**Background**

We are a service company that builds, installs and maintains automation equipment at our customers' sites. We need a modular production cell: an enclosed frame with a three-axis gantry, a sorting belt, and its own section of a high-level conveyor to a neighbouring cell. Our fitters will move it between sites and alter it there. We expect to build about 20 a year. It is a middle-priced product.

**Goals**

- Handle parts of up to 5 kg. The usual part is 45 × 100 mm in plan and 95 mm high.
- Bring parts that arrive anywhere across the sorting belt to one repeatable pick place, 850 to 1,100 mm above the floor.
- Move them from there to a work table. The gantry covers at least 600 × 600 mm with 400 mm of lift, at 1.2 m/s or more across and 0.6 m/s or more vertically.
- Keep people away from moving parts on every side. Doors stay locked until motion has stopped. An emergency stop is in reach at the door side and at the rear.
- Drop neither the part nor the vertical axis when power or air fails.
- Let fitters alter and repair the cell with hand tools.

**Constraints**

- Floor space: 2.0 × 1.9 m, not counting open doors and the conveyor's overhang. Clear height, with everything moving: 3.0 m.
- Mass: 600 kg at most. Our truck's forks are 100 × 40 mm and 1,800 mm long.
- Floors may be 10 mm out of level.
- Link conveyor: track 1,975 mm above the floor, lane 100 mm wide and centred 240 mm behind the door face, last axle 710 mm outside the cell's end.
- Supply: 400 V three-phase, 2.5 kW, and air at 6 bar.
- Dry indoor halls with some dust.

## Design

## What 5 kg and 1.2 m/s ask of the axes

X runs from the doors to the rear, Y along the doors, Z up. I estimate the moving masses, to be weighed later: bridge with its drive 26 kg, carriage 9 kg, quill (the vertical beam) with gripper 11 kg, part 5 kg. At 5 m/s² an axis reaches 1.2 m/s in 1.2²/(2·5) = 0.14 m, short enough for a 600 mm field.

| Axis | Stroke, speed | Force needed at 5 m/s² | Drive, rated / peak |
|---|---|---|---|
| X | 700 mm, 1.5 m/s | 51·5 = 255 N | 450 / 1,200 N |
| Y | 700 mm, 1.5 m/s | 25·5 = 125 N | 450 / 1,200 N |
| Z | 500 mm, 0.75 m/s | 16·(9.81+5) = 237 N | 450 / 1,000 N |

Friction and rotor inertia use part of the margin.

## Two tracks, one motor, and a beam through the roof

| Choice | Taken | Rejected, and why |
|---|---|---|
| Bridge support | Two tracks, 1,175 mm apart | One track with a cantilever: carriage, quill and part hang up to 892 mm out, 25·9.81·0.892 = 219 N m, which would twist its two blocks about a 15 mm rail with 110 N m each |
| Driving both tracks | One servo and a link shaft | Two servos: a second drive, and skew if one trips |
| Lift | One 1,150 mm quill | Telescopic axis: lower, but with a second guide and drive stage. The quill tops out at 2,663 mm, under the 3.0 m limit |
| Moving parts across the sorter | Belt with free balls over a cross belt | Pusher: to cross a 500 mm belt it needs some 400 mm of stroke, and only about 110 mm is free behind the sorter |
| Frame | Slotted aluminium profile, 45 mm grid | Welded steel: every alteration on site means cutting and welding |

The link shaft is a 40 × 4 mm tube, 982 mm long. If the whole peak torque, 1,200 N · 23.9 mm = 28.7 N m, passed through it, it would twist 0.007 rad. That is 0.17 mm at the belt, before the give of the couplings.

## A frame that stays open while the gantry goes in

The posts are split at 775 mm. The base carries sills, the gantry stands on the sills on four 45 × 90 posts, and the cabin posts slide on afterwards. Fitters therefore reach the gantry from all sides. The gantry posts' long side lies along X, the direction in which the whole bridge brakes.

## Tracks and pulley heads

Each track is a 45 × 90 profile on edge. The belt runs over it and returns through its hollow. The ball rail sits on the outer face, where its blocks pass over the gantry arms. Size 15 blocks clear the arms by 5.5 mm; size 20 would leave 0.5 mm.

A 2.4 N m servo with a 5:1 gearbox gives 2.4·5/0.0239 = 502 N before losses. A bell and a jaw coupling keep the belt's pull off the gearbox. Half the peak force as pretension in each run, 600 N, loads each 6002 bearing with 600 N. With a 5.6 kN rating that gives (5.6/0.6)³, about 800 million turns.

## Holding the quill and the part

The quill is driven by rack and pinion, because a belt's pretension would load the gearbox shaft all the time. The peak tooth force is 1,000/cos 20° = 1,064 N, against 1,700 N allowed at the middle of the gearbox shaft. The teeth's middle lies 13.5 mm further out, where less is allowed, so this load is still to be confirmed. At full reach the fingertips hang 860 mm below the lower runner block, so the Z blocks stand 162.5 mm apart.

Y can brake from full speed in 35 mm, which is 32 m/s². The part then asks for 5·√(32²+9.8²) = 167 N. If Z stops a downward move in 15 mm at the same time, at 19 m/s², it asks for 5·√(32²+28.6²) = 215 N. The jaws press with 240 N each; at a friction of 0.5 on rubber they hold 240 N. That margin is thin, a part whose centre hangs below the pads also tries to swing in them, and braking both axes at the drives' full peak force can exceed it, so the grip in an emergency stop is to be tested, and a stronger gripper fitted if the part slips. For an emergency stop the drives are set to brake all three axes at 8 m/s²: the part then asks for 5·√(8² + 8² + 17.8²) = 105 N. That is still harder than the normal 5 m/s², so no axis overruns its stroke. A limit switch may still stop its own axis harder: X at full force, Y at 32 m/s² and Z at 19 m/s². Z's full 1,000 N would make the part ask for 5·1,000/16 = 313 N. A check valve keeps the grip without air, and a spring-applied brake holds the quill.

## Running out of travel

Past each stroke come a limit switch, an overrun and a stop. X brings ½·51·1.5² + 1,200·0.015 = 75 J, about 83 J with the rotors, to two absorbers of 59 J each. With the carriage at one end of the bridge, I estimate 55 J for the nearer one. That is only 4 J under its limit, so it must be worked out again with the weighed masses, and a larger absorber chosen if it comes out above 59 J. X would need over 50 mm to brake from full speed but has 15 mm of overrun, so slow-down switches 50 mm ahead hold it to 0.7 m/s. Z has rubber buffers.

## Sorter and link conveyor

The sorter's balls are 14 mm across in an 8 mm belt, so they stand 3 mm out of both faces. The cross belt below turns them and carries the part against a guide, which fixes the pick place across the belt; a laser sensor finds it along the belt. The drum motor pulls 3/0.048 = 62 N; belt and part need about 0.3·12.4·9.81 = 36 N.

The conveyor's geared motor gives 18/0.048 = 375 N. One part and the belt need about 0.25·8.4·9.81 = 21 N.

## Making twenty a year

No piece pays for a mould or a die, so nearly everything starts from catalogue profile, bar, plate or sheet.

| Pieces | Material | Process and what it asks |
|---|---|---|
| Frame, tracks, bridge, quill, door frames | 6063-T6 | Sawn from catalogue profile; square ends, few drilled holes |
| Head blocks, cheeks, carriage plates, holders | 6061-T6 | Milled, mostly in two set-ups, anodised |
| Pulley shafts | C45 | Turned; journals ground in line |
| Sorter sides, troughs, carrier drivers, base covers | 5052-H32 | Laser cut, nearly all bent |
| Foot plates, fork loops; corner brackets | S235 | Laser cut, some bent; zinc plated; painted |
| Conveyor sides, slider beds, hoods | 304 | Laser cut, bent where needed |
| Panes; rear panel | Polycarbonate; PVC | Routed |
| Guide brackets, nest, end stops | Acetal | Milled |
| Wear and return strips | HDPE | Routed; long holes for thermal growth |
| Handle ends | PA12 | Printed |

Servos, gearboxes, rails, belts, rollers, gripper, interlocks and nearly all controls are bought.

## Cables and stopping

The servo cables and the gripper's air hose climb a duct on one gantry post; the gantry's sensor leads start at a module on the rear wall. What serves the moving axes passes through up to three cable carriers. Mains gear sits in a locked IP54 cabinet in the base.

A stop brakes the drives at once, at 8 m/s²: X should rest within 0.14 m and 0.19 s, an estimate to be tested. Full force would take 54 mm and 0.07 s, but could pull the part from the jaws. Torque goes off after 0.3 s, and only then can the doors unlock.

## Assembly and service

The order is base, cabinet, long sills, sorter, gantry, cabin posts, rear wall, conveyor, doors, top frame, base covers. The bearings are pressed on their shafts first; spare pulley shafts come with pulley and bearings fitted, so that no press is needed on site. The gantry's belts are open lengths, clamped and tensioned at the carriage, so they change without opening the pulley heads. The link shaft lifts out once its sleeves are slid back.

## Check against the brief

| Target | Verdict |
|---|---|
| 5 kg payload | Met by calculation for the drives' forces; the load on the Z gearbox's shaft is to be confirmed, and the grip in an emergency stop, where the drives brake at 8 m/s² and the part asks for 105 N of the 240 N held, is to be tested |
| 600 × 600 × 400 mm | Met: 700 × 700 × 500 mm, with pick place and nest in reach. The nest stands on a single beam; a table top isn't in the model yet and must be added. Over the sorter the fingertips rise 403 mm above the belt; with the sorter 20 mm higher they would rise only 383 mm |
| 1.2 and 0.6 m/s | Met by gearing: 1.5 and 0.75 m/s |
| Repeatable pick place | To be tested |
| Pick height 850–1,100 mm | Met: 941 mm |
| Guarded on every side | **Missed**: panes shut the rear wall down to its sill, and screwed-on covers shut the base's front and its ends as far as the partition. Roof, end walls, the base's floor and its rear bay are still open and need screwed-on covers that let the parts and the conveyor through and leave main switch, supply socket and fan free, with a hood over the quill, even beside a neighbouring cell; so does the conveyor's overhang, which is within reach. A gap for 95 mm high parts lets an arm in, so a tunnel over the belt that feeds the sorter must keep hands 850 mm from the gantry (ISO 13857) |
| Doors locked until rest; two stops | Two stops fitted. The locks wait for the axes; whether the sorter and conveyor belts have stopped by then is to be tested; if not, the unlocking must be delayed further |
| Nothing drops | Brake and check valve fitted; to be tested, also with a mains failure at full speed, when the drives no longer hold the braking to 8 m/s² |
| Hand tools | To be tested. The bearings need a press, so spare pulley shafts come with them fitted. The conveyor's hangers have open slots, because closed faces would cover their connectors' set screws. Where the hollow of a 90 mm profile hides one of a connector's two set screws, the other must hold alone; whether it can is still to be worked out from the joint's load and the connector's rating |
| 2.0 × 1.9 m floor | Met: 1,749 mm over handles and rear stop button, 1,690 mm over floor plates, without the feeding belt and its tunnel |
| 3.0 m height | Met: 2,663 mm with the quill at its upper stop, which leaves 337 mm for the hood |
| 600 kg | To be weighed with all covers: the estimate of 481 kg leaves 119 kg for those still to come |
| Forks | Met: openings 60 mm high and over 120 mm wide for forks of 100 × 40 mm; the far loops end at most 1,675 mm in, within the forks' 1,800 mm |
| 10 mm floor error | Met: the feet go 18 mm down and 25 mm up |
| Link conveyor | Met: track at 1,974 mm, which the feet can raise to 1,975 mm; lane 100 mm wide and 240 mm behind the door face, last axle 710 mm out |
| 2.5 kW, air at 6 bar | To be tested: the ratings add up to 750+750+400+180+480 = 2,560 W before losses, but not all at once; if the measured draw passes 2.5 kW, the control must lower the accelerations. Air: the gripper's 480 N takes the full 6 bar of the supply, so the pressure that reaches it is to be measured too |
| Dust | Sealed runner blocks and IP54 cabinet; to be tested |
| Middle price | Not costed; the parts list is still to be priced |

Two weak spots remain. The conveyor's track lies 630 mm above the fingertips' highest working place, so the gantry can't load it; that needs a lift, which isn't in the model, and the end stops must come off when the next span is joined. Z's full stroke serves the table, so over the sorter only the control keeps the fingers off the belt; a position switch on X must be added that blocks Z's lower travel there.

The covers still asked for above, the hood and the tunnel aren't in the model. Their openings have to be worked out with the belt that feeds the sorter and the next span of the conveyor, and the hood round the quill and its cable carrier. All must be made before release: without them someone could be hurt.

design.py (build123d, millimetres) builds the pieces and their assembly, and ends with product, the parts list, where each made piece names the folder of its shop programs. Its other words: bodies: what moves as one, the first standing still; joins: how the copies of a body hold; joints: a tree, each at 0 in the pose drawn; couples: gears, screws, belts and cables; cables: drawn only; order: each copy with the way it comes from, and how far; show: about six seconds of the product at work; yearly: how many are made in a year; spec: the ratings, loads, sizes and flows of such a product; drives: what moves each axis; tools: tool points with their payload. Part 1 of 6:

FILE: design.py
"""Modular production cell: profile base and cabin, three-axis belt gantry, ball-belt sorter and its section of the link conveyor."""

import math
from collections import defaultdict
from contextlib import contextmanager
from functools import cache
from typing import NamedTuple

from build123d import *


# ---- Profile system: 45 grid, slot 8, cores for self-forming M8 to DIN 7500-2
GRID = 45
HALF = GRID / 2
SLOT_W, LIP, SLOT_IN, SLOT_DEPTH, SLOT_BEVEL = 8.4, 4.5, 21, 13, 2.8
CORE_D, SKIN, EDGE_R, CORNER_VOID = 7.4, 2.2, 1, 7.6
ROUND_R = 80  # outer radius of posts and top rails
DOOR_T = 32

# ---- Base and cabin
CELL_X, CELL_Y = 1590, 1520
OUT_X, OUT_Y = CELL_X / 2, CELL_Y / 2
POST_X, POST_Y = OUT_X - GRID, OUT_Y - GRID
IN_X, IN_Y = POST_X - GRID, POST_Y - GRID
Z_POST, Z_BOTTOM, Z_WAIST, Z_TOP = 40, 135, 685, 2175  # undersides of posts, bottom, waist and top rails
Z_DECK, Z_SPLIT = Z_BOTTOM + 2 * GRID, Z_WAIST + 2 * GRID
Z_SILL = Z_SPLIT + GRID
FLOOR_BEAM_X, FLOOR_SIDE_X, FLOOR_CROSS_Y = 90, -267.5, (-165, -460)
FLOOR_BAR_L, FLOOR_BAR_X = 1020, 210
PARTITION_X, PARTITION_MID_Y, PARTITION_TIE_Z = -482.5, -212.5, 462.5
FIXTURE_BEAM_X = 300  # table beam under the nest
NEST_Y, NEST_W, NEST_L, NEST_H, NEST_DEPTH, NEST_LEAD, NEST_RELIEF = -300, 70, 120, 40, 10, 2, 10  # where the gripper sets the part down
PAN_Z, PAN_T, PAN_L, PAN_H = 185, 1.5, 1320, 30  # floor of the rear bay
SPLICE_X, SPLICE_T = 250, 5  # plates that hold the cabin on the base
MULLION_Y, TRANSOM_Z = (-462.5, 117.5, 462.5), 1135
REAR_X = -OUT_X + HALF
PANE_T, PANE_IN, PANE_RELIEF, GASKET_LIP = 5, 8, 3, 4
CORNER_T = 4
FOOT_L, FOOT_T, FLOOR_PLATE_L, FLOOR_PLATE_T, FOOT_CHAMFER = 190, 12, 260, 10, 25
STUD_Y, STUD_D, STUD_L, STUD_HEX, STUD_HEAD, STUD_RELIEF, STUD_UNDER = 70, 16, 78, 24, 10, 5, 1.5
FLOOR_ANCHOR_Y, FLOOR_ANCHOR_D = 108, 13
FORK_Y, FORK_W, FORK_T, FORK_H, FORK_MOUTH, FORK_SOLE, FORK_FLANGE = 350, 40, 5, 65, 200, 150, 45
GUSSET, GUSSET_T = 42, 5
CAP_T = 3

# ---- Doors
DOOR_GAP, HINGE_GAP, MEETING_GAP = 4, 4.5, 5
DOOR_W, DOOR_H = IN_Y - HINGE_GAP - MEETING_GAP / 2, Z_TOP - Z_SILL - 2 * DOOR_GAP
DOOR_X, DOOR_Z = OUT_X - DOOR_T / 2, (Z_TOP + Z_SILL) / 2
HINGE_D, HINGE_HALF, HINGE_T, HINGE_SPAN, DOOR_SWING = 13, 40, 4, 1000, 180
HINGE_X, HINGE_Y = OUT_X + HINGE_D / 2, IN_Y - HINGE_GAP / 2
HANDLE_SPAN, HANDLE_OFF, HANDLE_D, HANDLE_SHOWN, HANDLE_SOCKET, HANDLE_W = 240, 55, 28, 144, 15, 34
INTERLOCK_Y, INTERLOCK_L, ACTUATOR_PITCH, ACTUATOR_PILOT = 110, 100, 30, 3.3
ACTUATOR_GAP, BOLT_W, BOLT_T, BOLT_L = 2, 18, 3, 25  # the actuator's tongue, which the interlock locks
DOOR_STOP_L, DOOR_STOP_W, DOOR_STOP_H, DOOR_BUFFER_Y, DOOR_STOP_SCREW = 110, 30, 40, 25, 45  # at sill and head

# ---- Gantry frame
GANTRY_X, GANTRY_Y = 460, IN_Y + HALF  # the four posts
Z_ARM, TIE_Z = 1425, 1310
TRACK_Y, TRACK_L, TRACK_Z, TRACK_TIE_X = 587.5, 1250, Z_ARM + GRID, -495
TRACK_OUT = TRACK_Y + HALF

# ---- Axes: places as drawn, and the working strokes from there
BRIDGE_X, X_STROKE = 60, (-565, 135)
QUILL_Y, Y_STROKE = 335, (-640, 60)
QUILL_Z, Z_STROKE = 1340, (-350, 150)
BRIDGE_L, QUILL_L = 990, 1150

# ---- Ends of travel: past each stroke lie a limit switch, a free overrun to brake in, and then a shock absorber or buffer
SWITCH_PAST, SLOW_DOWN, OVERRUNS = 2, 50, (15, 40, 20)
X_RANGE, Y_RANGE, Z_RANGE = ((low - way, high + way) for (low, high), way in zip((X_STROKE, Y_STROKE, Z_STROKE), OVERRUNS))
# An absorber takes 59 J: at full speed and force X brings 83 J to two of them, and Y 53 J to one
ABSORBER_D, ABSORBER_L, ABSORBER_STROKE, ABSORBER_HOLE, ABSORBER_NUT, ABSORBER_NUT_T = 20, 73, 15, 20.5, 27, 6
HOLDER_T, HOLDER_RIM, HOLDER_FOOT, HOLDER_SCREWS, Y_ABSORBER_OFF = 16, 14, 12, (40, 80), 30
STOP_L, STOP_W, STOP_H, STOP_HOLES, BUFFER_D, BUFFER_L, BUFFER_STUD = 43, 30, 50, (21, 34), 25, 20, 8
SWITCH_REACH, SWITCH_SET, SWITCH_TAIL, SWITCH_T, SWITCH_GAP = 26, 5, 13, 12, 2


class Guide(NamedTuple):
    """A ball rail and its runner block, to ISO 12090."""
    size: int
    rail_h: float
    waist: float
    screw: int
    hole: float
    sink: tuple
    height: float
    gap: float
    width: float
    length: float
    steel: float
    holes: tuple


# ---- Ball rails: size 15 on the tracks, whose blocks pass over the gantry arms, and size 20 on bridge and quill
SIZE_15 = Guide(15, 15, 11, 4, 4.5, (7.5, 5.3), 28, 4.3, 34, 61.4, 39.4, (26, 26))
SIZE_20 = Guide(20, 17.5, 14.6, 5, 6, (9.5, 8.5), 30, 4.6, 44, 77.5, 50.5, (36, 32))
RAIL_PITCH, RUNNER_H, CARRIAGE_L, ARM_L = 60, SIZE_20.height, 170, 130
X_RUNNER_PITCH, Y_RUNNER_PITCH, Z_RUNNER_PITCH = 100, 85, 162.5
X_RAIL_L, Y_RAIL_L = (high - low + 2 * ABSORBER_STROKE + CARRIAGE_L for low, high in (X_RANGE, Y_RANGE))
Z_RAIL_L = Z_RANGE[1] - Z_RANGE[0] + BUFFER_L + Z_RUNNER_PITCH + SIZE_20.length
STRIP_W, STRIP_T = 20, 5  # fills the slot's room, and so centres the rail

# ---- Belts HTD 5M, 25 wide, on 30 teeth: 150 mm a turn
BELT_PITCH, BELT_W, PULLEY_TEETH, BELT_BACK, TOOTH_H, TOOTH_ROOT, TOOTH_TIP = 5, 25, 30, 1.7, 1.9, 2.8, 1.6
PULLEY_R, PULLEY_FLANGE_D, PULLEY_W, PULLEY_HUB = 23.3, 51, 30, 7
LEAD = BELT_PITCH * PULLEY_TEETH
AXLE_RISE = 29  # pulley axis over the profile's middle: the belt returns through the hollow
BELT_TOP = AXLE_RISE + PULLEY_R + BELT_BACK
CLAMP_L, CLAMP_W, CLAMP_T, CLAMP_SCREW, CLAMP_AT, TENSION_WAY = 35, 48, 7.2, 19, 25, 6
CLAMP_CHANNEL, GROOVE_L, GROOVE_W, GROOVE_H = 25.3, 29, 3.2, 2.2
TENSION_L, TENSION_T, DRAW_SCREW = 14, 11, 8  # belt tensioners

# ---- Z drive: rack and pinion, module 1.5
RACK_MODULE, PINION_TEETH, PRESSURE_ANGLE, BACKLASH = 1.5, 32, 20, 0.1
PINION_R, PINION_W, PINION_HUB_D, PINION_HUB_L = RACK_MODULE * PINION_TEETH / 2, 19, 30, 14
RACK_W, RACK_BACK, RACK_PITCH = 19, 8, 125

# ---- Pulley heads
HEAD_AXLE, HEAD_NOSE, HEAD_HALF, BLOCK_T, CHEEK_T, END_T = 55, 45, 50, 20, 15, 8
X_HEAD_W, Y_HEAD_W = GRID, 120  # between the cheeks
CHEEK_SCREW, END_SCREWS, DOWEL_D, DOWEL_L = 38, (-37.5, -12.5, 12.5, 37.5), 8, 20
WINDOW_W, WINDOW_H = 36, 10
COVER_T = 1.5  # covers over and under the pulleys
JOURNAL_D, BEARING_D, BEARING_W, SHOULDER_D = 15, 32, 9, 27  # bearing 6002
BEARING_SEAT = BEARING_D + 0.01  # H7: the outer ring stands still under the load, and may float
SHAFT_D, SHAFT_IDLE, SHAFT_DRIVEN, KEY_W, KEY_L, KEY_SINK = 20, 12, 38, 6, 25, 3.5  # key DIN 6885 A
BELL_D, BELL_L, BELL_FLOOR, BELL_BORE, BELL_SPIGOT = 92, 65, 4, 46, 3
HUB_D, HUB_L, SPIDER_L, HUB_GAP, PINCH_IN = 40, 18, 14, 5, 5.5  # jaw coupling
LINK_D, LINK_WALL, SLEEVE_D, SLEEVE_L, SLEEVE_GRIP, SLEEVE_SLIDE = 40, 4, 60, 44, 22, 16
LINK_SEAT, LINK_SEAT_L = 38, 40  # the tube's ends, h8 for the couplings' H7 bores
LINK_HUB_Y = TRACK_Y - X_HEAD_W / 2 - CHEEK_T - HUB_GAP
SLEEVE_Y = LINK_HUB_Y - HUB_L - SPIDER_L - SLEEVE_L


class Servo(NamedTuple):
    """A servo motor with its planetary gearbox."""
    flange: float
    length: float
    pilot: float
    shaft: float
    circle: float
    screw: int
    gear_d: float
    gear_l: float
    adapter: float
    adapter_l: float
    gear_pilot: float
    gear_shaft: float
    gear_shaft_l: float
    gear_circle: float
    hub: float
    ratio: int
    peak: int  # N on the belt or rack, as the drive limits it for gearbox and coupling


LARGE = Servo(80, 240, 70, 19, 90, 6, 86, 42, 90, 43, 60, 20, 28, 70, 40, 5, 1200)  # 750 W, 80 flange
SMALL = Servo(60, 190, 50, 14, 70, 5, 70, 42, 70, 43, 52, 16, 36, 62, 36, 10, 1000)  # 400 W with brake, 60 flange

# ---- Carriages
PLATE_T = 12
DECK_Z, DECK_IN = TRACK_Z + BELT_TOP, 152.5
BRIDGE_Z = DECK_Z + PLATE_T + GRID
DECK_SCREWS, BRIDGE_SCREWS = (-60, -20, 20, 60), (-137.5, -107.5)
SIDE_PLATE_H = 61
Y_PLATE_X, Y_RAIL_Z = BRIDGE_X + GRID + RUNNER_H, BRIDGE_Z + HALF
Y_PLATE_SPAN, Y_PLATE_HEIGHT, Y_PLATE_WAIST, Y_PLATE_CUT, Y_RUNNERS = (-130, 100), (-30, 315), 65, 12, -45  # from the quill's middle and the Y rail
ARM_BACK, ARM_SCREWS = 30, (-50, 0, 50)
QUILL_X, Z_RUNNERS = Y_PLATE_X + PLATE_T + RUNNER_H + HALF, 181.25
RACK_TIP = RACK_W - RACK_BACK  # from the middle of its slot
PINION_Y, PINION_Z, PINION_GAP, PINION_WAY = RACK_MODULE - HALF - RACK_TIP - PINION_R, 205, 1, 36
Z_SWITCHES, HOUSING_SPAN, HOUSING_HALF, HOUSING_H, HOUSING_EAR, HOUSING_BORE = (-120, 55), (-42, 9), 42, 34, 12, 72  # from the pinion
QUILL_FOOT_L, SPACER_D, SPACER_L, SPACER_AT = 94, 12, 30, (14, 38)
GRIPPER_Y, GRIPPER_PLATE_W, GRIPPER_PLATE_T, GRIPPER_NOSE, GRIPPER_SCREW, VALVE_Y = -140, 50, 8, 42, 18, -166
GRIPPER_L, GRIPPER_W, GRIPPER_H, JAW_AT, JAW_L, JAW_STROKE, GRIP_FORCE = 96, 42, 48, 26, 22, 10, 480
FINGER_L, FINGER_W, FINGER_T, FINGER_PAD, FINGER_OUT, RUBBER_T = 42, 40, 8, 6, 5, 1.5

# ---- Cable carriers
CARRIER_W, CARRIER_H, CARRIER_WALL, LINK_PITCH, TONGUE_L, TONGUE_T, CARRIER_SCREW = 44, 26, 3, 25, 30, 7, 10
X_CARRIER_R, X_CARRIER_Y, X_CARRIER_FIXED, X_CARRIER_LOOP = 100, 690, -140, 240
Y_CARRIER_R, Y_CARRIER_FIXED, Y_CARRIER_LOOP = 88, 50, -45
Z_CARRIER_R, Z_CARRIER_Y, Z_CARRIER_FIXED, Z_CARRIER_LOOP, Z_CARRIER_END = 75, 74, 1875, 2180, 1500
TROUGH_T, TROUGH_W, TROUGH_H, X_TROUGH_L, Y_TROUGH_L, Y_TROUGH_BACK = 1.5, 62, 22, 1010, 900, 32
Y_TROUGH_Z, DRIVER_T, DRIVER_W, Z_DRIVER_T = 1546, 4, 56, 4

# ---- Sorter
SORTER_X, SORTER_Y, SORTER_HALF_W, SORTER_HALF_L, SORTER_T = -375, -135, 260, 520, 4
SORTER_FOOT, SORTER_FOOT_HOLE, SORTER_TOP = 42, 25, 975
MODULAR_T, MODULAR_PITCH, SPROCKET_D, SPROCKET_TEETH, SPROCKET_TOOTH = 8, 25, 88, 12, 3  # both modular belts
DRUM_Y, DRUM_Z, DRUM_D, SORTER_BELT_W = 18.5 * MODULAR_PITCH, 886, 80, 500
BALL_D, BALL_PITCH, BALL_COLUMNS, RING_W, RING_PITCH = 14, 20, 24, 6, 100  # sprocket rings run between the columns of balls
BED_HALF, BED_T, BED_GAP, BED_SCREW, NOTCH_Z = 365, 2.5, 8, 180, 868
ROLLER_X, ROLLER_D, CROSS_BELT_T, CROSS_BELT_W, V_GUIDE = 295, 50, 2, 700, (6, 4, 4)  # K6 guide: base, tip and height
EYE_T, EYE_D, EYE_L, JACK_TAB, JACK_TAB_L, JACK_TAB_H = 9, 18, 50, 28, 16, 35  # eye bolts that draw the cross rollers
BALL_Z = DRUM_Z + (SPROCKET_D + MODULAR_T) / 2
SORTER_TOP_Z, ROLLER_Z = BALL_Z + BALL_D / 2, BALL_Z - BALL_D / 2 - CROSS_BELT_T - ROLLER_D / 2
GUIDE_Z, GUIDE_SCREW, HOOD_T, HOOD_OUT, HOOD_TABS, HOOD_TAB_W = SORTER_TOP - DOOR_T / 2, 470, 2, 70, (-250, 0, 250), 80
CARD_Y, CARD_Z, CARD_SIZE, CARD_PITCH, LEAD_DROP, LEAD_HOLE = (-335, -243), 820, (72, 52, 22), 82, 14, 8
PART_W, PART_L, PART_H, PART_MIDDLE = 45, 100, 95, -12  # the last is its centre of weight
PART_AT, INFEED_Y = (SORTER_X + SORTER_HALF_W - GRID - PART_W / 2, 17), -560  # the cross belt has brought it against the guide

# ---- Link conveyor: this cell's section; the span to the next cell is left off
CONVEYOR_X, CONVEYOR_W, CONVEYOR_T, CONVEYOR_H, CONVEYOR_Z = 555, 130, 3, 100, 1922
CONVEYOR_AXLES, CONVEYOR_NOSE, TAKE_UP, CHAIN_W = (-630, 1470), 60, 14, 108
BEARER_L, BEARER_Z = 375, 1815
CONVEYOR_BOTTOM = CONVEYOR_Z - 56
BRACKET_Y, TIE_BAR_Y, SUPPORT_Y, JOINT_PLATE_Y = (-260, 420, 1340), (-215, -175, 620, 670, 860), (-350, 515), 1060
SIDE_SCREW_Z, SUPPORT_SCREW, SUPPORT_W, SUPPORT_TIP, SUPPORT_T = (-16, 19), 38, 110, 45, 5
CROSS_BAR_H, CROSS_BAR_T, WEAR_W, WEAR_T, WEAR_X, WEAR_CLEAR, BED_RAIL_H = 60, 20, 20, 10, 28, 60, 15
RETURN_Y, RETURN_L, RETURN_SCREWS, WEAR_SINK, WEAR_SLIDE = 150, 1000, (-450, -150, 150, 450), 4, 10
BRACKET_W, BRACKET_HEAD, BRACKET_SEAT, ROD_Z, ROD_D, ROD_L, ROD_THREAD = 34, 43, 10, 87, 12, 70, 12
SIDE_GUIDE_X, SIDE_GUIDE_T, SIDE_GUIDE_H = 50, 8, 25
END_STOP_W, END_STOP_H, END_STOP_T, END_STOP_SCREW = 42, 53, 12, 7
FLANGE_BOLT, WORM_CIRCLE, WORM_OUT = 45, 65, 88

# ---- Controls and air
CONTROL_Y, CONTROL_Z, CONTROL_L, CONTROL_H, CONTROL_T, CONTROL_OFF = 260, (Z_DECK + Z_WAIST) / 2, 750, 360, 3, 12
CABINET_L, CABINET_H, CABINET_D, CABINET_T, CABINET_RIM, CABINET_DOOR, CABINET_EAR = 800, 400, 250, 1.5, 15, 20, 300
GLAND_D, GLAND_L, GLAND_PLATE, GLAND_OUT = 16, 22, 3, {1: 110, -1: 55}  # glands in roof and floor, and their way from the back
WALL_OUT, WALL_SWITCH, WALL_INLET, WALL_FAN = 110, 150, 45, -100  # on the far wall: from the back, and over the middle
CONTROL_HOLE_D = 7  # ISO 273 coarse, for the cabinet's welded studs
PLATE_EARTHS, CABINET_EARTH_OUT = ((-330, 110), (-325, -70), (-290, -90)), 170  # earth studs for supply, base and cabinet; the cabinet's own is in its floor
SERVO_DRIVES, INVERTER_AT, BOARD_AT = [(x, 40) for x in (-270, -205, -140)], (-60, 40), (-200, -130)
DIN_X, DIN_Y, DIN_L, DIN_H, DUCT_Y, STRIP_END = 180, (100, -110), 370, 7.5, -5, 10
BOARD_L, BOARD_W, BOARD_T, BOARD_HOLE, BOARD_OFF = 100, 64, 1.6, 5, 10
BOARD_TERMINALS = (30, 25), (-30, 25), (-30, -25), (30, -25)  # supply, and three branches
AIR_Y, AIR_L, AIR_T, AIR_FLANGE, AIR_WING, AIR_UNIT_Z = -400, 500, 2, 40, 95, 500
HOSE_HOLES, HOSE_HOLE_D, GROMMET_D, GROMMET_BORE = [(-270, 250), (-400, 290)], 12, 16, 8
TERMINAL_Z, STOP_BUTTON_Z, RISER_Z, RISER_L, DISTRIBUTOR_Z = 1300, 1010, 1090, 520, 570
STATION_Z, STATION_PITCH, STATION_BACK, STATION_OUT, STATION_T = 1200, 110, 50, 42, 3  # stop and reset beside the doors

# ---- Screws: pitch, clearance hole, counterbore and its depth, socket
PITCH = {3: 0.5, 4: 0.7, 5: 0.8, 6: 1, 8: 1.25, 10: 1.5, 16: 2}
CLEAR = {3: 3.4, 4: 4.5, 5: 5.5, 6: 6.6, 8: 9, 10: 11}
COUNTERBORE = {4: (8, 4.5), 5: (9.5, 5.5), 6: (11, 6.5), 8: (14, 8.5)}
SOCKET = {3: 2.5, 4: 3, 5: 4, 6: 5, 8: 6}
LEAD_IN = 0.5

X, Y, Z = Vector(1, 0, 0), Vector(0, 1, 0), Vector(0, 0, 1)
UP, DOWN = (Align.CENTER, Align.CENTER, Align.MIN), (Align.CENTER, Align.CENTER, Align.MAX)
SIDES = (-1, 1)
CUT = Mode.SUBTRACT


# ======================================================================== Features


def frame(origin, z, x):
    return Plane(origin=origin, z_dir=z, x_dir=x).location


def facing(way, points):
    """Places on a face that looks along way."""
    return [frame(p, way, X if abs(way.X) < 0.5 else Y) for p in points]


def square(circle, z=0):
    """Four points at 45 degrees on a bolt circle."""
    return [(a * circle / math.sqrt(8), b * circle / math.sqrt(8), z) for a in SIDES for b in SIDES]


def block(x, y, z, mode=Mode.ADD):
    """A box between the given (from, to) on each axis."""
    with Locations((sum(x) / 2, sum(y) / 2, sum(z) / 2)):
        Box(abs(x[1] - x[0]), abs(y[1] - y[0]), abs(z[1] - z[0]), mode=mode)


def rod(d, z0, z1, mode=Mode.ADD):
    with Locations((0, 0, (z0 + z1) / 2)):
        Cylinder(d / 2, abs(z1 - z0), mode=mode)


def bore(places, d, depth):
    with Locations(*places):
        Cylinder(d / 2, depth, align=DOWN, mode=CUT)


def clear_holes(places, d, depth):
    bore(places, CLEAR[d], depth)


def counterbores(places, d, depth):
    clear_holes(places, d, depth)
    bore(places, *COUNTERBORE[d])


def slots(places, d, travel, depth):
    """Long holes along each place's x."""
    with BuildSketch(*[Plane(place) for place in places]) as outlines:
        SlotCenterToCenter(travel, d)
    extrude(outlines.sketch, amount=-depth, mode=CUT)


def countersinks(places, d, depth):
    """For ISO 10642 heads."""
    with Locations(*places):
        CounterSinkHole(CLEAR[d] / 2, 1.12 * d + 0.05, depth, counter_sink_angle=90)


def blind_threads(places, d, depth):
    bore(places, d, depth)
    bore(places, d - PITCH[d], depth + 3 * PITCH[d])


def turned(points):
    """The half section (r, z) of a round piece."""
    with BuildSketch(Plane.XZ) as half:
        Polygon(*points, align=None)
    return half.sketch


def bent_section(points, t, r, plane):
    """Sheet of thickness t along a mid-line, with inside radius r at each corner."""
    line = [Vector(*p) for p in points]
    normals = [Z.cross((b - a).normalized()) for a, b in zip(line, line[1:])]
    mitres = [normals[0], *((a + b) / (1 + a.dot(b)) for a, b in zip(normals, normals[1:])), normals[-1]]
    left, right = ([p + m * (side * t / 2) for p, m in zip(line, mitres)] for side in (1, -1))
    with BuildSketch(plane) as section:
        Polygon(*[(p.X, p.Y) for p in right + left[::-1]], align=None)
        for k in range(1, len(line) - 1):
            inner, outer = (left[k], right[k]) if normals[k - 1].cross(normals[k]).Z > 0 else (right[k], left[k])
            fillet(section.vertices().sort_by_distance(inner)[0], r)
            fillet(section.vertices().sort_by_distance(outer)[0], r + t)
    return section.sketch


def listed(places, d, depth, male=False):
    """The threads of a piece, as the product lists them."""
    return [{"male": male, "d": d, "pitch": PITCH[d], "from": list(p.position), "to": list((p * Pos(0, 0, -depth)).position)} for p in places]


# ======================================================================== Profiles


def cut_slots(mouths, closed=()):
    """T-slots at (u, v, outward angle); a closed one keeps a skin over it."""
    room = [(-SLOT_DEPTH + SLOT_BEVEL, SLOT_IN / 2), (-SLOT_DEPTH, SLOT_IN / 2 - SLOT_BEVEL)]
    for u, v, angle in mouths:
        half = [(-SKIN, SLOT_IN / 2), *room] if angle in closed else [(0, SLOT_W / 2), (-LIP, SLOT_W / 2), (-LIP, SLOT_IN / 2), *room]
        with Locations(Location((u, v), angle)):
            Polygon(*half, *[(a, -b) for a, b in half[::-1]], align=None, mode=CUT)


def cut_corner_voids(points):
    with Locations(*points):
        Rectangle(CORNER_VOID, CORNER_VOID, mode=CUT)


def cut_cores(points):
    with Locations(*points):
        Circle(CORE_D / 2, mode=CUT)


VOID_IN = SKIN + CORNER_VOID / 2
WEB, WEB_KNEE, BOSS, BOSS_KNEE = HALF - SLOT_IN / 2 - SKIN, 11.4, 15.5, 5.7
HOLLOW = [(WEB, GRID - SKIN), (WEB, HALF + WEB_KNEE), (BOSS, HALF + BOSS_KNEE), (BOSS, HALF - 3)]  # an eighth of the hollow of a 90 profile
QUARTER = HOLLOW + [(v, u) for u, v in HOLLOW[::-1]]


@cache
def section_45():
    with BuildSketch() as section:
        RectangleRounded(GRID, GRID, EDGE_R)
        cut_slots([(HALF, 0, 0), (0, HALF, 90), (-HALF, 0, 180), (0, -HALF, 270)])
        cut_corner_voids([(a * (HALF - VOID_IN), b * (HALF - VOID_IN)) for a in SIDES for b in SIDES])
        cut_cores([(0, 0)])
    return section.sketch


@cache
def section_45x90(closed=()):
    side = [(WEB, HALF - SKIN), (WEB, WEB_KNEE), (BOSS, BOSS_KNEE), (BOSS, -BOSS_KNEE), (WEB, -WEB_KNEE), (WEB, SKIN - HALF)]
    with BuildSketch() as section:
        RectangleRounded(2 * GRID, GRID, EDGE_R)
        cut_slots([(GRID, 0, 0), (-GRID, 0, 180), *[(a * HALF, b * HALF, 180 - 90 * b) for a in SIDES for b in SIDES]], closed)
        cut_corner_voids([(a * (GRID - VOID_IN), b * (HALF - VOID_IN)) for a in SIDES for b in SIDES])
        Polygon(*(side + [(-u, -v) for u, v in side])[::-1], align=None, mode=CUT)
        cut_cores([(-HALF, 0), (HALF, 0)])
    return section.sketch


@cache
def section_90(closed=()):
    side = QUARTER + [(u, -v) for u, v in QUARTER[::-1]]
    with BuildSketch() as section:
        RectangleRounded(2 * GRID, 2 * GRID, EDGE_R)
        cut_slots([mouth for a in SIDES for b in SIDES for mouth in ((a * GRID, b * HALF, 90 - 90 * a), (a * HALF, b * GRID, 180 - 90 * b))], closed)
        cut_corner_voids([(a * (GRID - VOID_IN), b * (GRID - VOID_IN)) for a in SIDES for b in SIDES])
        Polygon(*(side + [(-u, -v) for u, v in side])[::-1], align=None, mode=CUT)
        cut_cores([(a * HALF, b * HALF) for a in SIDES for b in SIDES])
    return section.sketch


ROUND_CORES = [(HALF, -HALF), (-HALF, HALF), (-HALF, -HALF)]


@cache
def section_round():
    centre, lip = GRID - ROUND_R, HALF + SLOT_IN / 2
    reach = centre + math.sqrt((ROUND_R - SKIN) ** 2 - (lip + centre) ** 2)
    boss = [(u, -v) for u, v in QUARTER[:5]] + [(HALF + 3, -BOSS), (GRID - BOSS, 3 - HALF), (GRID - BOSS, -HALF - BOSS_KNEE), (lip + 1.3, -lip), (reach, -lip)]
    with BuildSketch() as section:
        Rectangle(2 * GRID, 2 * GRID)
        fillet(section.vertices().sort_by_distance((GRID, GRID))[0], ROUND_R)
        fillet([v for v in section.vertices() if min(v.X, v.Y) < 1 - GRID], EDGE_R)
        cut_slots([mouth for b in SIDES for mouth in ((-GRID, b * HALF, 180), (b * HALF, -GRID, 270))])
        cut_corner_voids([(u * (GRID - VOID_IN) / HALF, v * (GRID - VOID_IN) / HALF) for u, v in ROUND_CORES])
        with BuildLine():
            Polyline(*[(v, u) for u, v in boss[::-1]], *[(-u, -v) for u, v in QUARTER[::-1]], *boss)
            RadiusArc(boss[-1], boss[-1][::-1], SKIN - ROUND_R)
        make_face(mode=CUT)
        cut_cores(ROUND_CORES)
    return section.sketch


@cache
def section_door():
    with BuildSketch() as section:
        RectangleRounded(GRID, DOOR_T, EDGE_R)
        cut_slots([(HALF, 0, 0), (-HALF, 0, 180)])
        with GridLocations(1, DOOR_T - 2 * VOID_IN, 1, 2):
            Rectangle(2 * (HALF - SLOT_DEPTH - 2.5), CORNER_VOID, mode=CUT)
        cut_cores([(0, 0)])
    return section.sketch


class Section(NamedTuple):
    sketch: object
    locked: list  # the cores that take a connector


ONE, TWO, DIAGONAL = [(0, 0)], [(-HALF, 0), (HALF, 0)], [(-HALF, -HALF), (HALF, HALF)]
P45 = Section(section_45, ONE)
P45X90, P45X90_SMOOTH = Section(section_45x90, TWO), Section(lambda: section_45x90((0,)), TWO)
P90, P90_SMOOTH = Section(section_90, DIAGONAL), Section(lambda: section_90((0,)), DIAGONAL)
P_ROUND, P_DOOR = Section(section_round, ROUND_CORES), Section(section_door, ONE)

# The cutting list; each length lies along z, about its middle.
PROFILES = {
    "Base post": (P_ROUND, Z_SPLIT - Z_POST),
    "Cabin post": (P_ROUND, Z_TOP - Z_SPLIT),
    "Top rail long": (P_ROUND, 2 * IN_X),
    "Top rail short": (P_ROUND, 2 * IN_Y),
    "Base rail long": (P90_SMOOTH, 2 * IN_X),
    "Base rail short": (P90_SMOOTH, 2 * IN_Y),
    "Sill long": (P45X90_SMOOTH, 2 * IN_X),
    "Sill short": (P45X90_SMOOTH, 2 * IN_Y),
    "Floor beam": (P90, 2 * IN_Y),
    "Floor cross": (P90, IN_X - FLOOR_BEAM_X - GRID),
    "Floor link": (P45X90, FLOOR_BEAM_X - GRID - FLOOR_SIDE_X - HALF),
    "Floor bar": (P45, FLOOR_BAR_L),
    "Cross beam": (P45X90, 2 * IN_Y),
    "Upright": (P45, Z_WAIST - Z_DECK),
    "Partition rail": (P45, 2 * IN_Y),
    "Partition upright": (P45, Z_WAIST - Z_DECK - 2 * GRID),
    "Partition tie": (P45, IN_Y - PARTITION_MID_Y - HALF),
    "Cable rail": (P45, IN_Y + PARTITION_MID_Y - HALF),
    "Gantry post": (P45X90, Z_ARM - Z_SILL),
    "Gantry arm": (P45X90, POST_Y - TRACK_OUT),
    "Gantry tie": (P45, IN_X - GANTRY_X - GRID),
    "Track": (P45X90, TRACK_L),
    "Track tie": (P45X90, 2 * TRACK_Y - GRID),
    "Bridge": (P90, BRIDGE_L),
    "Quill": (P45X90, QUILL_L),
    "Mullion": (P45, Z_TOP - Z_SILL),
    "Transom short": (P45X90, MULLION_Y[0] - HALF + IN_Y),
    "Transom long": (P45X90, MULLION_Y[2] - MULLION_Y[1] - GRID),
    "Hanger": (P45, Z_TOP - BEARER_Z - GRID),
    "Bearer": (P45X90, BEARER_L),
    "Hinge stile": (P_DOOR, DOOR_H - 2 * GRID),
    "Meeting stile": (P_DOOR, DOOR_H - 2 * GRID),
    "Door rail": (P_DOOR, DOOR_W),
    "Door head": (P_DOOR, DOOR_W),
    "Sorter tie": (P45, 2 * SORTER_HALF_W),
    "Sorter guide": (P_DOOR, 2 * SORTER_HALF_L),
    "Sorter fence": (P_DOOR, 2 * SORTER_HALF_W - 2 * GRID),
}


def sawn(piece):
    section, length = PROFILES[piece]
    with BuildPart() as bar:
        extrude(section.sketch(), amount=length / 2, both=True)
    return bar.part


def make_base_post():
    return sawn("Base post")


def make_cabin_post():
    return sawn("Cabin post")


def make_top_rail_long():
    return sawn("Top rail long")


def make_top_rail_short():
    return sawn("Top rail short")


def make_base_rail_long():
    return sawn("Base rail long")


def make_base_rail_short():
    return sawn("Base rail short")


def make_sill_long():
    return sawn("Sill long")


def make_sill_short():
    return sawn("Sill short")


def make_floor_beam():
    return sawn("Floor beam")


def make_floor_cross():
    return sawn("Floor cross")


def make_floor_link():
    return sawn("Floor link")


def make_floor_bar():
    return sawn("Floor bar")


def make_cross_beam():
    return sawn("Cross beam")


def make_upright():
    return sawn("Upright")


def make_partition_rail():
    return sawn("Partition rail")


def make_partition_upright():
    return sawn("Partition upright")


def make_partition_tie():
    return sawn("Partition tie")


def make_cable_rail():
    return sawn("Cable rail")


def make_gantry_post():
    return sawn("Gantry post")


def make_gantry_arm():
    return sawn("Gantry arm")


def make_gantry_tie():
    return sawn("Gantry tie")


def make_track():
    return sawn("Track")


def make_track_tie():
    return sawn("Track tie")


def make_bridge():
    return sawn("Bridge")


def make_quill():
    return sawn("Quill")


def make_mullion():
    return sawn("Mullion")


def make_transom_short():
    return sawn("Transom short")


def make_transom_long():
    return sawn("Transom long")


def make_hanger():
    return sawn("Hanger")


def make_bearer():
    return sawn("Bearer")


def make_hinge_stile():
    return sawn("Hinge stile")


def make_door_rail():
    return sawn("Door rail")


def make_sorter_tie():
    return sawn("Sorter tie")


def make_sorter_guide():
    return sawn("Sorter guide")


def make_sorter_fence():
    return sawn("Sorter fence")


HANDLE_HOLES = facing(Y, [(0, DOOR_T / 2, s * HANDLE_SPAN / 2) for s in SIDES])
ACTUATOR_AT = INTERLOCK_Y - MEETING_GAP / 2 - DOOR_W / 2
ACTUATOR_HOLES = facing(Y, [(0, DOOR_T / 2, ACTUATOR_AT + s * ACTUATOR_PITCH / 2) for s in SIDES])


def make_meeting_stile():
    with BuildPart() as stile:
        add(sawn("Meeting stile"))
        clear_holes(HANDLE_HOLES, 6, DOOR_T)
    return stile.part


def make_door_head():
    with BuildPart() as head:
        add(sawn("Door head"))
        bore(ACTUATOR_HOLES, ACTUATOR_PILOT, DOOR_T / 2)  # pilots for the actuator's tapping screws
    return head.part


# ======================================================================== Frame fittings

FOOT_HOLES = facing(-Z, [(a * HALF, b * HALF, 0) for a in SIDES for b in SIDES])
STUD_HOLES = facing(Z, [(0, s * STUD_Y, FOOT_T) for s in SIDES])
TIE_HOLES = facing(-Z, [(0, s * STUD_Y, 0) for s in SIDES])


def foot_outline(length):
    with BuildSketch() as outline:
        Rectangle(2 * GRID, length)
        chamfer(outline.vertices(), FOOT_CHAMFER)
    return outline.sketch


def make_foot_plate():
    with BuildPart() as plate:
        extrude(foot_outline(FOOT_L), amount=FOOT_T)
        clear_holes(FOOT_HOLES, 8, FOOT_T)
        bore(STUD_HOLES, STUD_D, FOOT_T)  # M16
    return plate.part


def make_floor_plate():
    with BuildPart() as plate:
        extrude(foot_outline(FLOOR_PLATE_L), amount=FLOOR_PLATE_T)
        countersinks(TIE_HOLES, 8, FLOOR_PLATE_T)
        bore(facing(-Z, [(0, s * FLOOR_ANCHOR_Y, 0) for s in SIDES]), FLOOR_ANCHOR_D, FLOOR_PLATE_T)  # for M12 floor anchors
    return plate.part


def make_levelling_stud():
    """Hollow M16 jack screw; the tie screw of the floor plate passes through it."""
    neck, r, root = STUD_L - STUD_HEAD, STUD_D / 2, STUD_D / 2 - STUD_UNDER
    with BuildPart() as stud:
        revolve(turned([(0, 0), (root, 0), (r, STUD_UNDER), (r, neck - STUD_RELIEF), (root, neck - STUD_RELIEF), (root, neck), (0, neck)]))
        with BuildSketch(Plane.XY.offset(neck)):
            RegularPolygon(STUD_HEX / 2, 6, major_radius=False)
        extrude(amount=STUD_HEAD)
        rod(CLEAR[8], 0, STUD_L, CUT)
    return stud.part


FORK_HOLES = facing(-Z, [(s * (FORK_MOUTH / 2 + FORK_FLANGE - 14), 0, -FORK_T) for s in SIDES])


def make_fork_loop():
    half = [(FORK_MOUTH / 2 + FORK_FLANGE, -FORK_T / 2), (FORK_MOUTH / 2, -FORK_T / 2), (FORK_SOLE / 2, FORK_T / 2 - FORK_H)]
    with BuildPart() as loop:
        extrude(bent_section(half + [(-x, z) for x, z in half[::-1]], FORK_T, FORK_T, Plane.XZ), amount=FORK_W / 2, both=True)
        clear_holes(FORK_HOLES, 6, FORK_T)
    return loop.part


SPLICE_HOLES = facing(Z, [(0, s * HALF, SPLICE_T) for s in SIDES])


def make_splice_plate():
    with BuildPart() as plate:
        with BuildSketch():
            RectangleRounded(GRID, 2 * GRID - 10, 4)
        extrude(amount=SPLICE_T)
        clear_holes(SPLICE_HOLES, 6, SPLICE_T)
    return plate.part


PAN_W = IN_X + FLOOR_SIDE_X - HALF
PAN_HOLES = [hole for s in SIDES for hole in facing(-s * X, [(s * (PAN_W / 2 - PAN_T), y, Z_DECK - HALF - PAN_Z) for y in (-560, 560)])]


def make_floor_pan():
    """Hangs between the rear bottom rail and the beam at FLOOR_SIDE_X, and carries the cables."""
    x, mid = (PAN_W - PAN_T) / 2, PAN_T / 2
    with BuildPart() as pan:
        extrude(bent_section([(-x, PAN_H), (-x, mid), (x, mid), (x, PAN_H)], PAN_T, PAN_T, Plane.XZ), amount=PAN_L / 2, both=True)
        clear_holes(PAN_HOLES, 6, PAN_T)
    return pan.part


DOOR_STOP_FACE = DOOR_X - DOOR_T / 2 - BUFFER_L - IN_X - HALF
DOOR_STOP_HOLES = facing(Z, [(0, s * DOOR_STOP_SCREW, DOOR_STOP_H) for s in SIDES])
DOOR_BUFFERS = facing(X, [(DOOR_STOP_FACE, s * DOOR_BUFFER_Y, DOOR_GAP + HALF) for s in SIDES])


def make_door_stop():
    """Carries a rubber buffer for each leaf."""
    with BuildPart() as stop:
        block((DOOR_STOP_FACE - DOOR_STOP_W, DOOR_STOP_FACE), (-DOOR_STOP_L / 2, DOOR_STOP_L / 2), (0, DOOR_STOP_H))
        chamfer(stop.edges().filter_by(Axis.Z), 2)
        counterbores(DOOR_STOP_HOLES, 6, DOOR_STOP_H)
        blind_threads(DOOR_BUFFERS, 6, BUFFER_STUD + 1)
    return stop.part


STATION_FEET = facing(-X, [(-STATION_T, -HALF, s * STATION_PITCH / 2) for s in SIDES])
STATION_BOXES = [frame((-STATION_BACK, STATION_OUT, s * STATION_PITCH / 2), X, Z) for s in SIDES]
STOP_BOX, STOP_PITCH = (68, 68, 53), 86


def make_station_bracket():
    """Lies on a post's inner face, x = 0, and holds two button boxes outside the wall, y = 0."""
    mid = STATION_T / 2
    with BuildPart() as bracket:
        line = [(-mid, -HALF - 12), (-mid, -mid), (-STATION_BACK - mid, -mid), (-STATION_BACK - mid, STATION_OUT + STOP_BOX[1] / 2)]
        extrude(bent_section(line, STATION_T, STATION_T, Plane.XY), amount=STATION_PITCH, both=True)
        clear_holes(STATION_FEET + [box * Pos(s * STOP_PITCH / 2, 0) for box in STATION_BOXES for s in SIDES], 6, STATION_T)
    return bracket.part


OUTER_CORES = [(GRID + HALF, HALF), (HALF, GRID + HALF)]
CORNER_HOLES = [facing(Z, [(a, b, CORNER_T) for a, b in OUTER_CORES]), facing(X, [(CORNER_T, a, b) for a, b in OUTER_CORES]), facing(Y, [(a, CORNER_T, b) for a, b in OUTER_CORES])]


def make_corner_bracket():
    """Three quarter discs: one on the post, one on the end of each top rail."""
    start, mid = 2 * GRID - ROUND_R, CORNER_T / 2
    with BuildSketch() as quadrant:
        with Locations((start, start)):
            Circle(ROUND_R)
            Rectangle(ROUND_R, ROUND_R, align=(Align.MIN, Align.MIN), mode=Mode.INTERSECT)
    with BuildPart() as bracket:
        for plane in (Plane.XY, Plane.YZ, Plane.ZX):
            extrude(plane * quadrant.sketch, amount=CORNER_T, dir=plane.z_dir)
        for plane, way in ((Plane.YZ.offset(start), X), (Plane.XZ.offset(-start), Y)):
            extrude(bent_section([(mid, start), (mid, mid), (start, mid)], CORNER_T, CORNER_T, plane), amount=ROUND_R, dir=way)
        for holes in CORNER_HOLES:
            clear_holes(holes, 8, CORNER_T)
    return bracket.part


# Clear openings: width, height
Z_TRANSOM_TOP = TRANSOM_Z + GRID
OPENINGS = {
    "Door pane": (DOOR_W - 2 * GRID, DOOR_H - 2 * GRID),
    "Narrow pane": (PROFILES["Transom short"][1], Z_TOP - Z_TRANSOM_TOP),
    "Middle pane": (MULLION_Y[1] - MULLION_Y[0] - GRID, Z_TOP - Z_SILL),
    "Wide pane": (PROFILES["Transom long"][1], Z_TOP - Z_TRANSOM_TOP),
    "Low narrow pane": (PROFILES["Transom short"][1], TRANSOM_Z - GRID - Z_SILL),
    "Low wide pane": (PROFILES["Transom long"][1], TRANSOM_Z - GRID - Z_SILL),
    "Rear panel": (IN_Y - MULLION_Y[2] - HALF, Z_TOP - Z_SILL),
}
PANE_FACE = PANE_T - SLOT_W / 2  # the pane lies against the outer lip, the gasket wedges it from inside
TERMINAL_PITCH = 120
TERMINAL_HOLES = facing(-Z, [(s * TERMINAL_PITCH / 2, TERMINAL_Z - (Z_TOP + Z_SILL) / 2, -SLOT_W / 2) for s in SIDES])


def slot_outline(piece, reach):
    """Reaches into the slots round an opening; its notched corners clear the connectors."""
    width, height = OPENINGS[piece]
    with BuildSketch() as outline:
        Rectangle(width + 2 * reach, height - PANE_RELIEF)
        Rectangle(width - PANE_RELIEF, height + 2 * reach)
        fillet([v for v in outline.vertices() if 2 * abs(v.X) < width and 2 * abs(v.Y) < height], PANE_RELIEF + 0.5)
    return outline.sketch


def pane(piece):
    with BuildPart() as sheet:
        extrude(Pos(0, 0, PANE_FACE) * slot_outline(piece, PANE_IN), amount=PANE_T, dir=-Z)
    return sheet.part


def make_door_pane():
    return pane("Door pane")


def make_narrow_pane():
    return pane("Narrow pane")


def make_middle_pane():
    return pane("Middle pane")


def make_wide_pane():
    return pane("Wide pane")


def make_low_narrow_pane():
    return pane("Low narrow pane")


def make_low_wide_pane():
    return pane("Low wide pane")


def make_rear_panel():
    with BuildPart() as panel:
        add(pane("Rear panel"))
        clear_holes(TERMINAL_HOLES, 5, PANE_T)
    return panel.part


HANDLE_RISE = (HANDLE_SPAN - HANDLE_SHOWN) / 2
HANDLE_PILOT = facing(-X, [(0, 0, 0)])
HANDLE_SEAT = facing(Z, [(HANDLE_OFF, 0, HANDLE_RISE)])


def make_handle_end():
    """Its foot stands on the stile at x = 0; the tube leaves along z."""
    r = HANDLE_W / 2
    with BuildPart() as end:
        with BuildSketch(Plane.XZ):
            Polygon((0, -15), (14, -15), (HANDLE_OFF + r, 18), (HANDLE_OFF + r, HANDLE_RISE), (HANDLE_OFF - r, HANDLE_RISE), (HANDLE_OFF - r - 6, 28), (0, 15), align=None)
        extrude(amount=r, both=True)
        with BuildSketch(Plane.XY.offset(-HANDLE_RISE)):
            SlotCenterToCenter(2 * HANDLE_OFF, HANDLE_W - 1)
        extrude(amount=3 * HANDLE_RISE, mode=Mode.INTERSECT)
        bore(HANDLE_SEAT, HANDLE_D + 0.4, HANDLE_SOCKET)
        bore(HANDLE_PILOT, 0.85 * 6, 19)  # for a thread-forming screw
    return end.part


def tube(d, wall, length):
    with BuildPart() as piece:
        with BuildSketch():
            Circle(d / 2)
            Circle(d / 2 - wall, mode=CUT)
        extrude(amount=length / 2, both=True)
    return piece.part


HANDLE_WALL, HANDLE_L = 2, HANDLE_SHOWN + 2 * HANDLE_SOCKET


def make_handle_tube():
    return tube(HANDLE_D, HANDLE_WALL, HANDLE_L)


# ======================================================================== Guides and pulley heads


def rail_holes(length, z):
    count = int((length - 14) // RAIL_PITCH) + 1
    return facing(Z, [((k - (count - 1) / 2) * RAIL_PITCH, 0, z) for k in range(count)])


def nut_strip(span, holes, d, stop_holes=()):
    """Lies under the lips of a slot and takes the screws of a rail."""
    with BuildPart() as strip:
        block(span, (-STRIP_W / 2, STRIP_W / 2), (-STRIP_T, 0))
        bore(holes, d, STRIP_T)
        if stop_holes:
            bore(stop_holes, 6, STRIP_T)
    return strip.part


def make_x_nut_strip():
    return nut_strip((-X_RAIL_L / 2, X_RAIL_L / 2), rail_holes(X_RAIL_L, 0), SIZE_15.screw)


def make_nut_strip():
    return nut_strip((-Y_RAIL_L / 2, Y_RAIL_L / 2), rail_holes(Y_RAIL_L, 0), SIZE_20.screw)


Z_RAIL_AT = Z_RUNNERS - sum(Z_RANGE) / 2  # its middle, over the Y rail
Z_STOPS = [edge - end + s * BUFFER_L - Z_RAIL_AT for s, edge, end in zip(SIDES, Y_PLATE_HEIGHT, Z_RANGE[::-1])]


def make_z_nut_strip():
    """Takes the screws of both stop blocks too, so that these can't slip along the slot."""
    stop_holes = facing(Z, [(at + s * x, 0, 0) for s, at in zip(SIDES, Z_STOPS) for x in STOP_HOLES])
    return nut_strip([at + s * STOP_L for s, at in zip(SIDES, Z_STOPS)], rail_holes(Z_RAIL_L, 0), SIZE_20.screw, stop_holes)


STOP_SCREWS = facing(Z, [(x, 0, STOP_H) for x in STOP_HOLES])
BUFFER_SEAT = facing(-X, [(0, 0, RUNNER_H + PLATE_T / 2)])


def make_stop_block():
    """Stands on the quill; its buffer meets the edge of the Y plate."""
    with BuildPart() as stop:
        block((0, STOP_L), (-STOP_W / 2, STOP_W / 2), (0, STOP_H))
        chamfer(stop.edges().filter_by(Axis.Z), 2)
        counterbores(STOP_SCREWS, 6, STOP_H)
        blind_threads(BUFFER_SEAT, 6, BUFFER_STUD + 1)
    return stop.part


ABSORBER_OUT = SIZE_15.height + PLATE_T / 2  # from the track to the middle of the side plate
REAR_HOLDER_H = ABSORBER_OUT - CHEEK_T + HOLDER_RIM
REAR_HOLDER_HOLES = facing(Z, [(0, s * CHEEK_SCREW, REAR_HOLDER_H) for s in SIDES])

def make_rear_holder():
    """Holds a shock absorber on the outer cheek of a rear head, under that cheek's screws."""
    with BuildPart() as holder:
        Box(HOLDER_T, 2 * HEAD_HALF, REAR_HOLDER_H, align=UP)
        chamfer(holder.edges().filter_by(Axis.X).group_by(Axis.Z)[-1], 3)
        clear_holes(REAR_HOLDER_HOLES, 6, REAR_HOLDER_H)
        bore(facing(X, [(HOLDER_T / 2, 0, ABSORBER_OUT - CHEEK_T)]), ABSORBER_HOLE, HOLDER_T)
    return holder.part


X_ENDS = [BRIDGE_X + end + s * (ABSORBER_STROKE + CARRIAGE_L / 2) for s, end in zip(SIDES, X_RANGE)]  # faces of the absorbers' bodies
FRONT_HOLDER_X = X_ENDS[1] + ABSORBER_NUT_T + 1
FRONT_HOLDER_L = GANTRY_X - GRID - FRONT_HOLDER_X
FRONT_HOLDER_HOLES = facing(Z, [(x, s * HALF, HOLDER_FOOT) for x in HOLDER_SCREWS for s in SIDES])


def make_front_holder():
    """Lies on a track and butts against the gantry arm; it has a hole for the absorber of either side."""
    top = ABSORBER_OUT + HOLDER_RIM
    with BuildPart() as holder:
        with BuildSketch(Plane.XZ):
            Polygon((0, 0), (FRONT_HOLDER_L, 0), (FRONT_HOLDER_L, HOLDER_FOOT), (HOLDER_T, HOLDER_FOOT), (HOLDER_T, top), (0, top), align=None)
        extrude(amount=GRID, both=True)
        clear_holes(FRONT_HOLDER_HOLES, 6, HOLDER_FOOT)
        bore(facing(-X, [(0, s * AXLE_RISE, ABSORBER_OUT) for s in SIDES]), ABSORBER_HOLE, HOLDER_T)
    return holder.part


def core_holes(cores):
    return facing(X, [(BLOCK_T, y, z) for y, z in cores])


X_CORES, Y_CORES = [(0, s * HALF) for s in SIDES], [(a * HALF, b * HALF) for a in SIDES for b in SIDES]


def absorber_seat(side):
    """In a Y head block, in line with the belt arm."""
    return frame((0, side * Y_ABSORBER_OFF, BELT_TOP + PLATE_T / 2), -X, Y)


def head_block(width, cores, absorber_side=0):
    """Bolts to the profile's end at x = 0; both runs of the belt pass its windows."""
    with BuildPart() as piece:
        block((0, BLOCK_T), (-width / 2, width / 2), (-GRID, AXLE_RISE + HEAD_HALF))
        with BuildSketch(Plane.YZ):
            with Locations(*[(0, AXLE_RISE + s * PULLEY_R) for s in SIDES]):
                RectangleRounded(WINDOW_W, WINDOW_H, 4)
        extrude(amount=BLOCK_T, mode=CUT)
        counterbores(core_holes(cores), 8, BLOCK_T)
        if absorber_side:
            bore([absorber_seat(absorber_side)], ABSORBER_HOLE, BLOCK_T)
        for s in SIDES:
            blind_threads(facing(s * Y, [(BLOCK_T / 2, s * width / 2, AXLE_RISE + k * CHEEK_SCREW) for k in SIDES]), 6, 14)
            dowel = facing(s * Y, [(BLOCK_T / 2, s * width / 2, AXLE_RISE)])
            bore(dowel, DOWEL_D, DOWEL_L / 2 + 1)
            bore(dowel, DOWEL_D - 0.2, DOWEL_L / 2 + 1.5)
    return piece.part


def make_x_head_block():
    return head_block(X_HEAD_W, X_CORES)


def make_y_head_block():
    return head_block(Y_HEAD_W, Y_CORES, 1)


def make_y_idler_block():
    return head_block(Y_HEAD_W, Y_CORES, -1)


CHEEK_DOWEL = BLOCK_T / 2 - HEAD_AXLE
CHEEK_HOLES = facing(Z, [(CHEEK_DOWEL, s * CHEEK_SCREW, CHEEK_T) for s in SIDES])
BELL_HOLES = facing(-Z, square(LARGE.gear_circle))


def make_cheek():
    """Round its bearing's axis, with the inner face on z = 0."""
    with BuildPart() as cheek:
        block((-HEAD_AXLE, HEAD_NOSE), (-HEAD_HALF, HEAD_HALF), (0, CHEEK_T))
        seat, shoulder = BEARING_SEAT / 2, SHOULDER_D / 2  # for bearing 6002, and H7 for the bell's spigot
        revolve(turned([(0, 0), (seat + LEAD_IN, 0), (seat, LEAD_IN), (seat, BEARING_W), (shoulder, BEARING_W), (shoulder, CHEEK_T), (0, CHEEK_T)]), mode=CUT)
        counterbores(CHEEK_HOLES, 6, CHEEK_T)
        clear_holes(BELL_HOLES, 6, CHEEK_T)
        bore(facing(Z, [(CHEEK_DOWEL, 0, CHEEK_T)]), DOWEL_D, CHEEK_T)
        blind_threads(facing(X, [(HEAD_NOSE, y, CHEEK_T / 2) for y in END_SCREWS]), 5, 14)
    return cheek.part


def end_holes(width):
    rows = END_SCREWS if width == Y_HEAD_W else END_SCREWS[::3]
    return facing(Z, [(s * (width + CHEEK_T) / 2, y, END_T) for s in SIDES for y in rows])


def end_plate(width):
    with BuildPart() as plate:
        Box(width + 2 * CHEEK_T, 2 * HEAD_HALF, END_T, align=UP)
        clear_holes(end_holes(width), 5, END_T)
    return plate.part


def make_x_end_plate():
    return end_plate(X_HEAD_W)


def make_y_end_plate():
    return end_plate(Y_HEAD_W)


def head_cover(width):
    """An angle, held under the end plate; one shuts the head above the pulley, one below."""
    mid, y = COVER_T / 2, HEAD_HALF + 1.5 * COVER_T
    with BuildPart() as cover:
        extrude(bent_section([(1, mid), (y, mid), (y, BLOCK_T + 1 - HEAD_AXLE - HEAD_NOSE)], COVER_T, COVER_T, Plane.YZ), amount=width / 2 + CHEEK_T, both=True)
        clear_holes([hole for hole in end_holes(width) if hole.position.Y > 0], 5, END_T)
    return cover.part


def make_x_head_cover():
    return head_cover(X_HEAD_W)


def make_y_head_cover():
    return head_cover(Y_HEAD_W)


def cut_key_seat(z):
    with BuildSketch(Plane.YZ.offset(SHAFT_D / 2 - KEY_SINK)) as seat:
        with Locations((0, z)):
            SlotOverall(KEY_L, KEY_W, rotation=90)
    extrude(seat.sketch, amount=KEY_W, dir=X, mode=CUT)


def shaft_outline(width, long_end):
    r, j, a = SHAFT_D / 2, JOURNAL_D / 2 + 0.005, width / 2 - 0.05  # journals at the top of k5
    ends = -width / 2 - SHAFT_IDLE, width / 2 + long_end
    return [(0, ends[0]), (j - 1, ends[0]), (j, ends[0] + 1), (j, -a), (r - LEAD_IN, -a), (r - 0.01, LEAD_IN - a),
            (r - 0.01, a - LEAD_IN), (r - LEAD_IN, a), (j, a), (j, ends[1] - 1), (j - 1, ends[1]), (0, ends[1])]


def pulley_shaft(width, long_end):
    with BuildPart() as shaft:
        revolve(turned(shaft_outline(width, long_end)))
        cut_key_seat(0)
    return shaft.part


def make_x_drive_shaft():
    return pulley_shaft(X_HEAD_W, SHAFT_DRIVEN)


def make_x_idler_shaft():
    return pulley_shaft(X_HEAD_W, SHAFT_IDLE)


def make_y_drive_shaft():
    return pulley_shaft(Y_HEAD_W, SHAFT_DRIVEN)


def make_y_idler_shaft():
    return pulley_shaft(Y_HEAD_W, SHAFT_IDLE)


BELL_KEY_HOLE = facing(-X, [(-BELL_D / 2, HUB_D / 2 - PINCH_IN, HUB_GAP + HUB_L / 2)])
BELL_SEAT, BELL_HOLE, BELL_KEY_D = 4, JOURNAL_D + 3, 10


def bell_outline():
    r, spigot, pilot = BELL_D / 2, SHOULDER_D / 2 - 0.02, LARGE.gear_pilot / 2 + 0.015
    return [(BELL_HOLE / 2, -BELL_SPIGOT), (spigot - LEAD_IN, -BELL_SPIGOT), (spigot, LEAD_IN - BELL_SPIGOT), (spigot, 0), (r - 1, 0), (r, 1), (r, BELL_L - 1), (r - 1, BELL_L),
            (pilot + LEAD_IN, BELL_L), (pilot, BELL_L - LEAD_IN), (pilot, BELL_L - BELL_SEAT), (BELL_BORE / 2, BELL_L - BELL_SEAT), (BELL_BORE / 2, BELL_FLOOR), (BELL_HOLE / 2, BELL_FLOOR)]


def make_bell():
    """Carries the gearbox on the cheek, and houses the coupling."""
    with BuildPart() as bell:
        revolve(turned(bell_outline()))
        clear_holes(BELL_HOLES, 6, BELL_L)
        bore(BELL_KEY_HOLE, BELL_KEY_D, BELL_D / 2 - 8)  # for the screw and key of the clamping hub
    return bell.part


LINK_L = 2 * (SLEEVE_Y + SLEEVE_GRIP)


def link_outline():
    r, seat, end = LINK_D / 2, LINK_SEAT / 2 - 0.01, LINK_L / 2
    half = [(r - LINK_WALL, end), (seat - LEAD_IN, end), (seat, end - LEAD_IN), (seat, end - LINK_SEAT_L), (r, end - LINK_SEAT_L - 1)]
    return [(x, -z) for x, z in half] + half[::-1]


def make_link_shaft():
    with BuildPart() as shaft:
        revolve(turned(link_outline()))
    return shaft.part
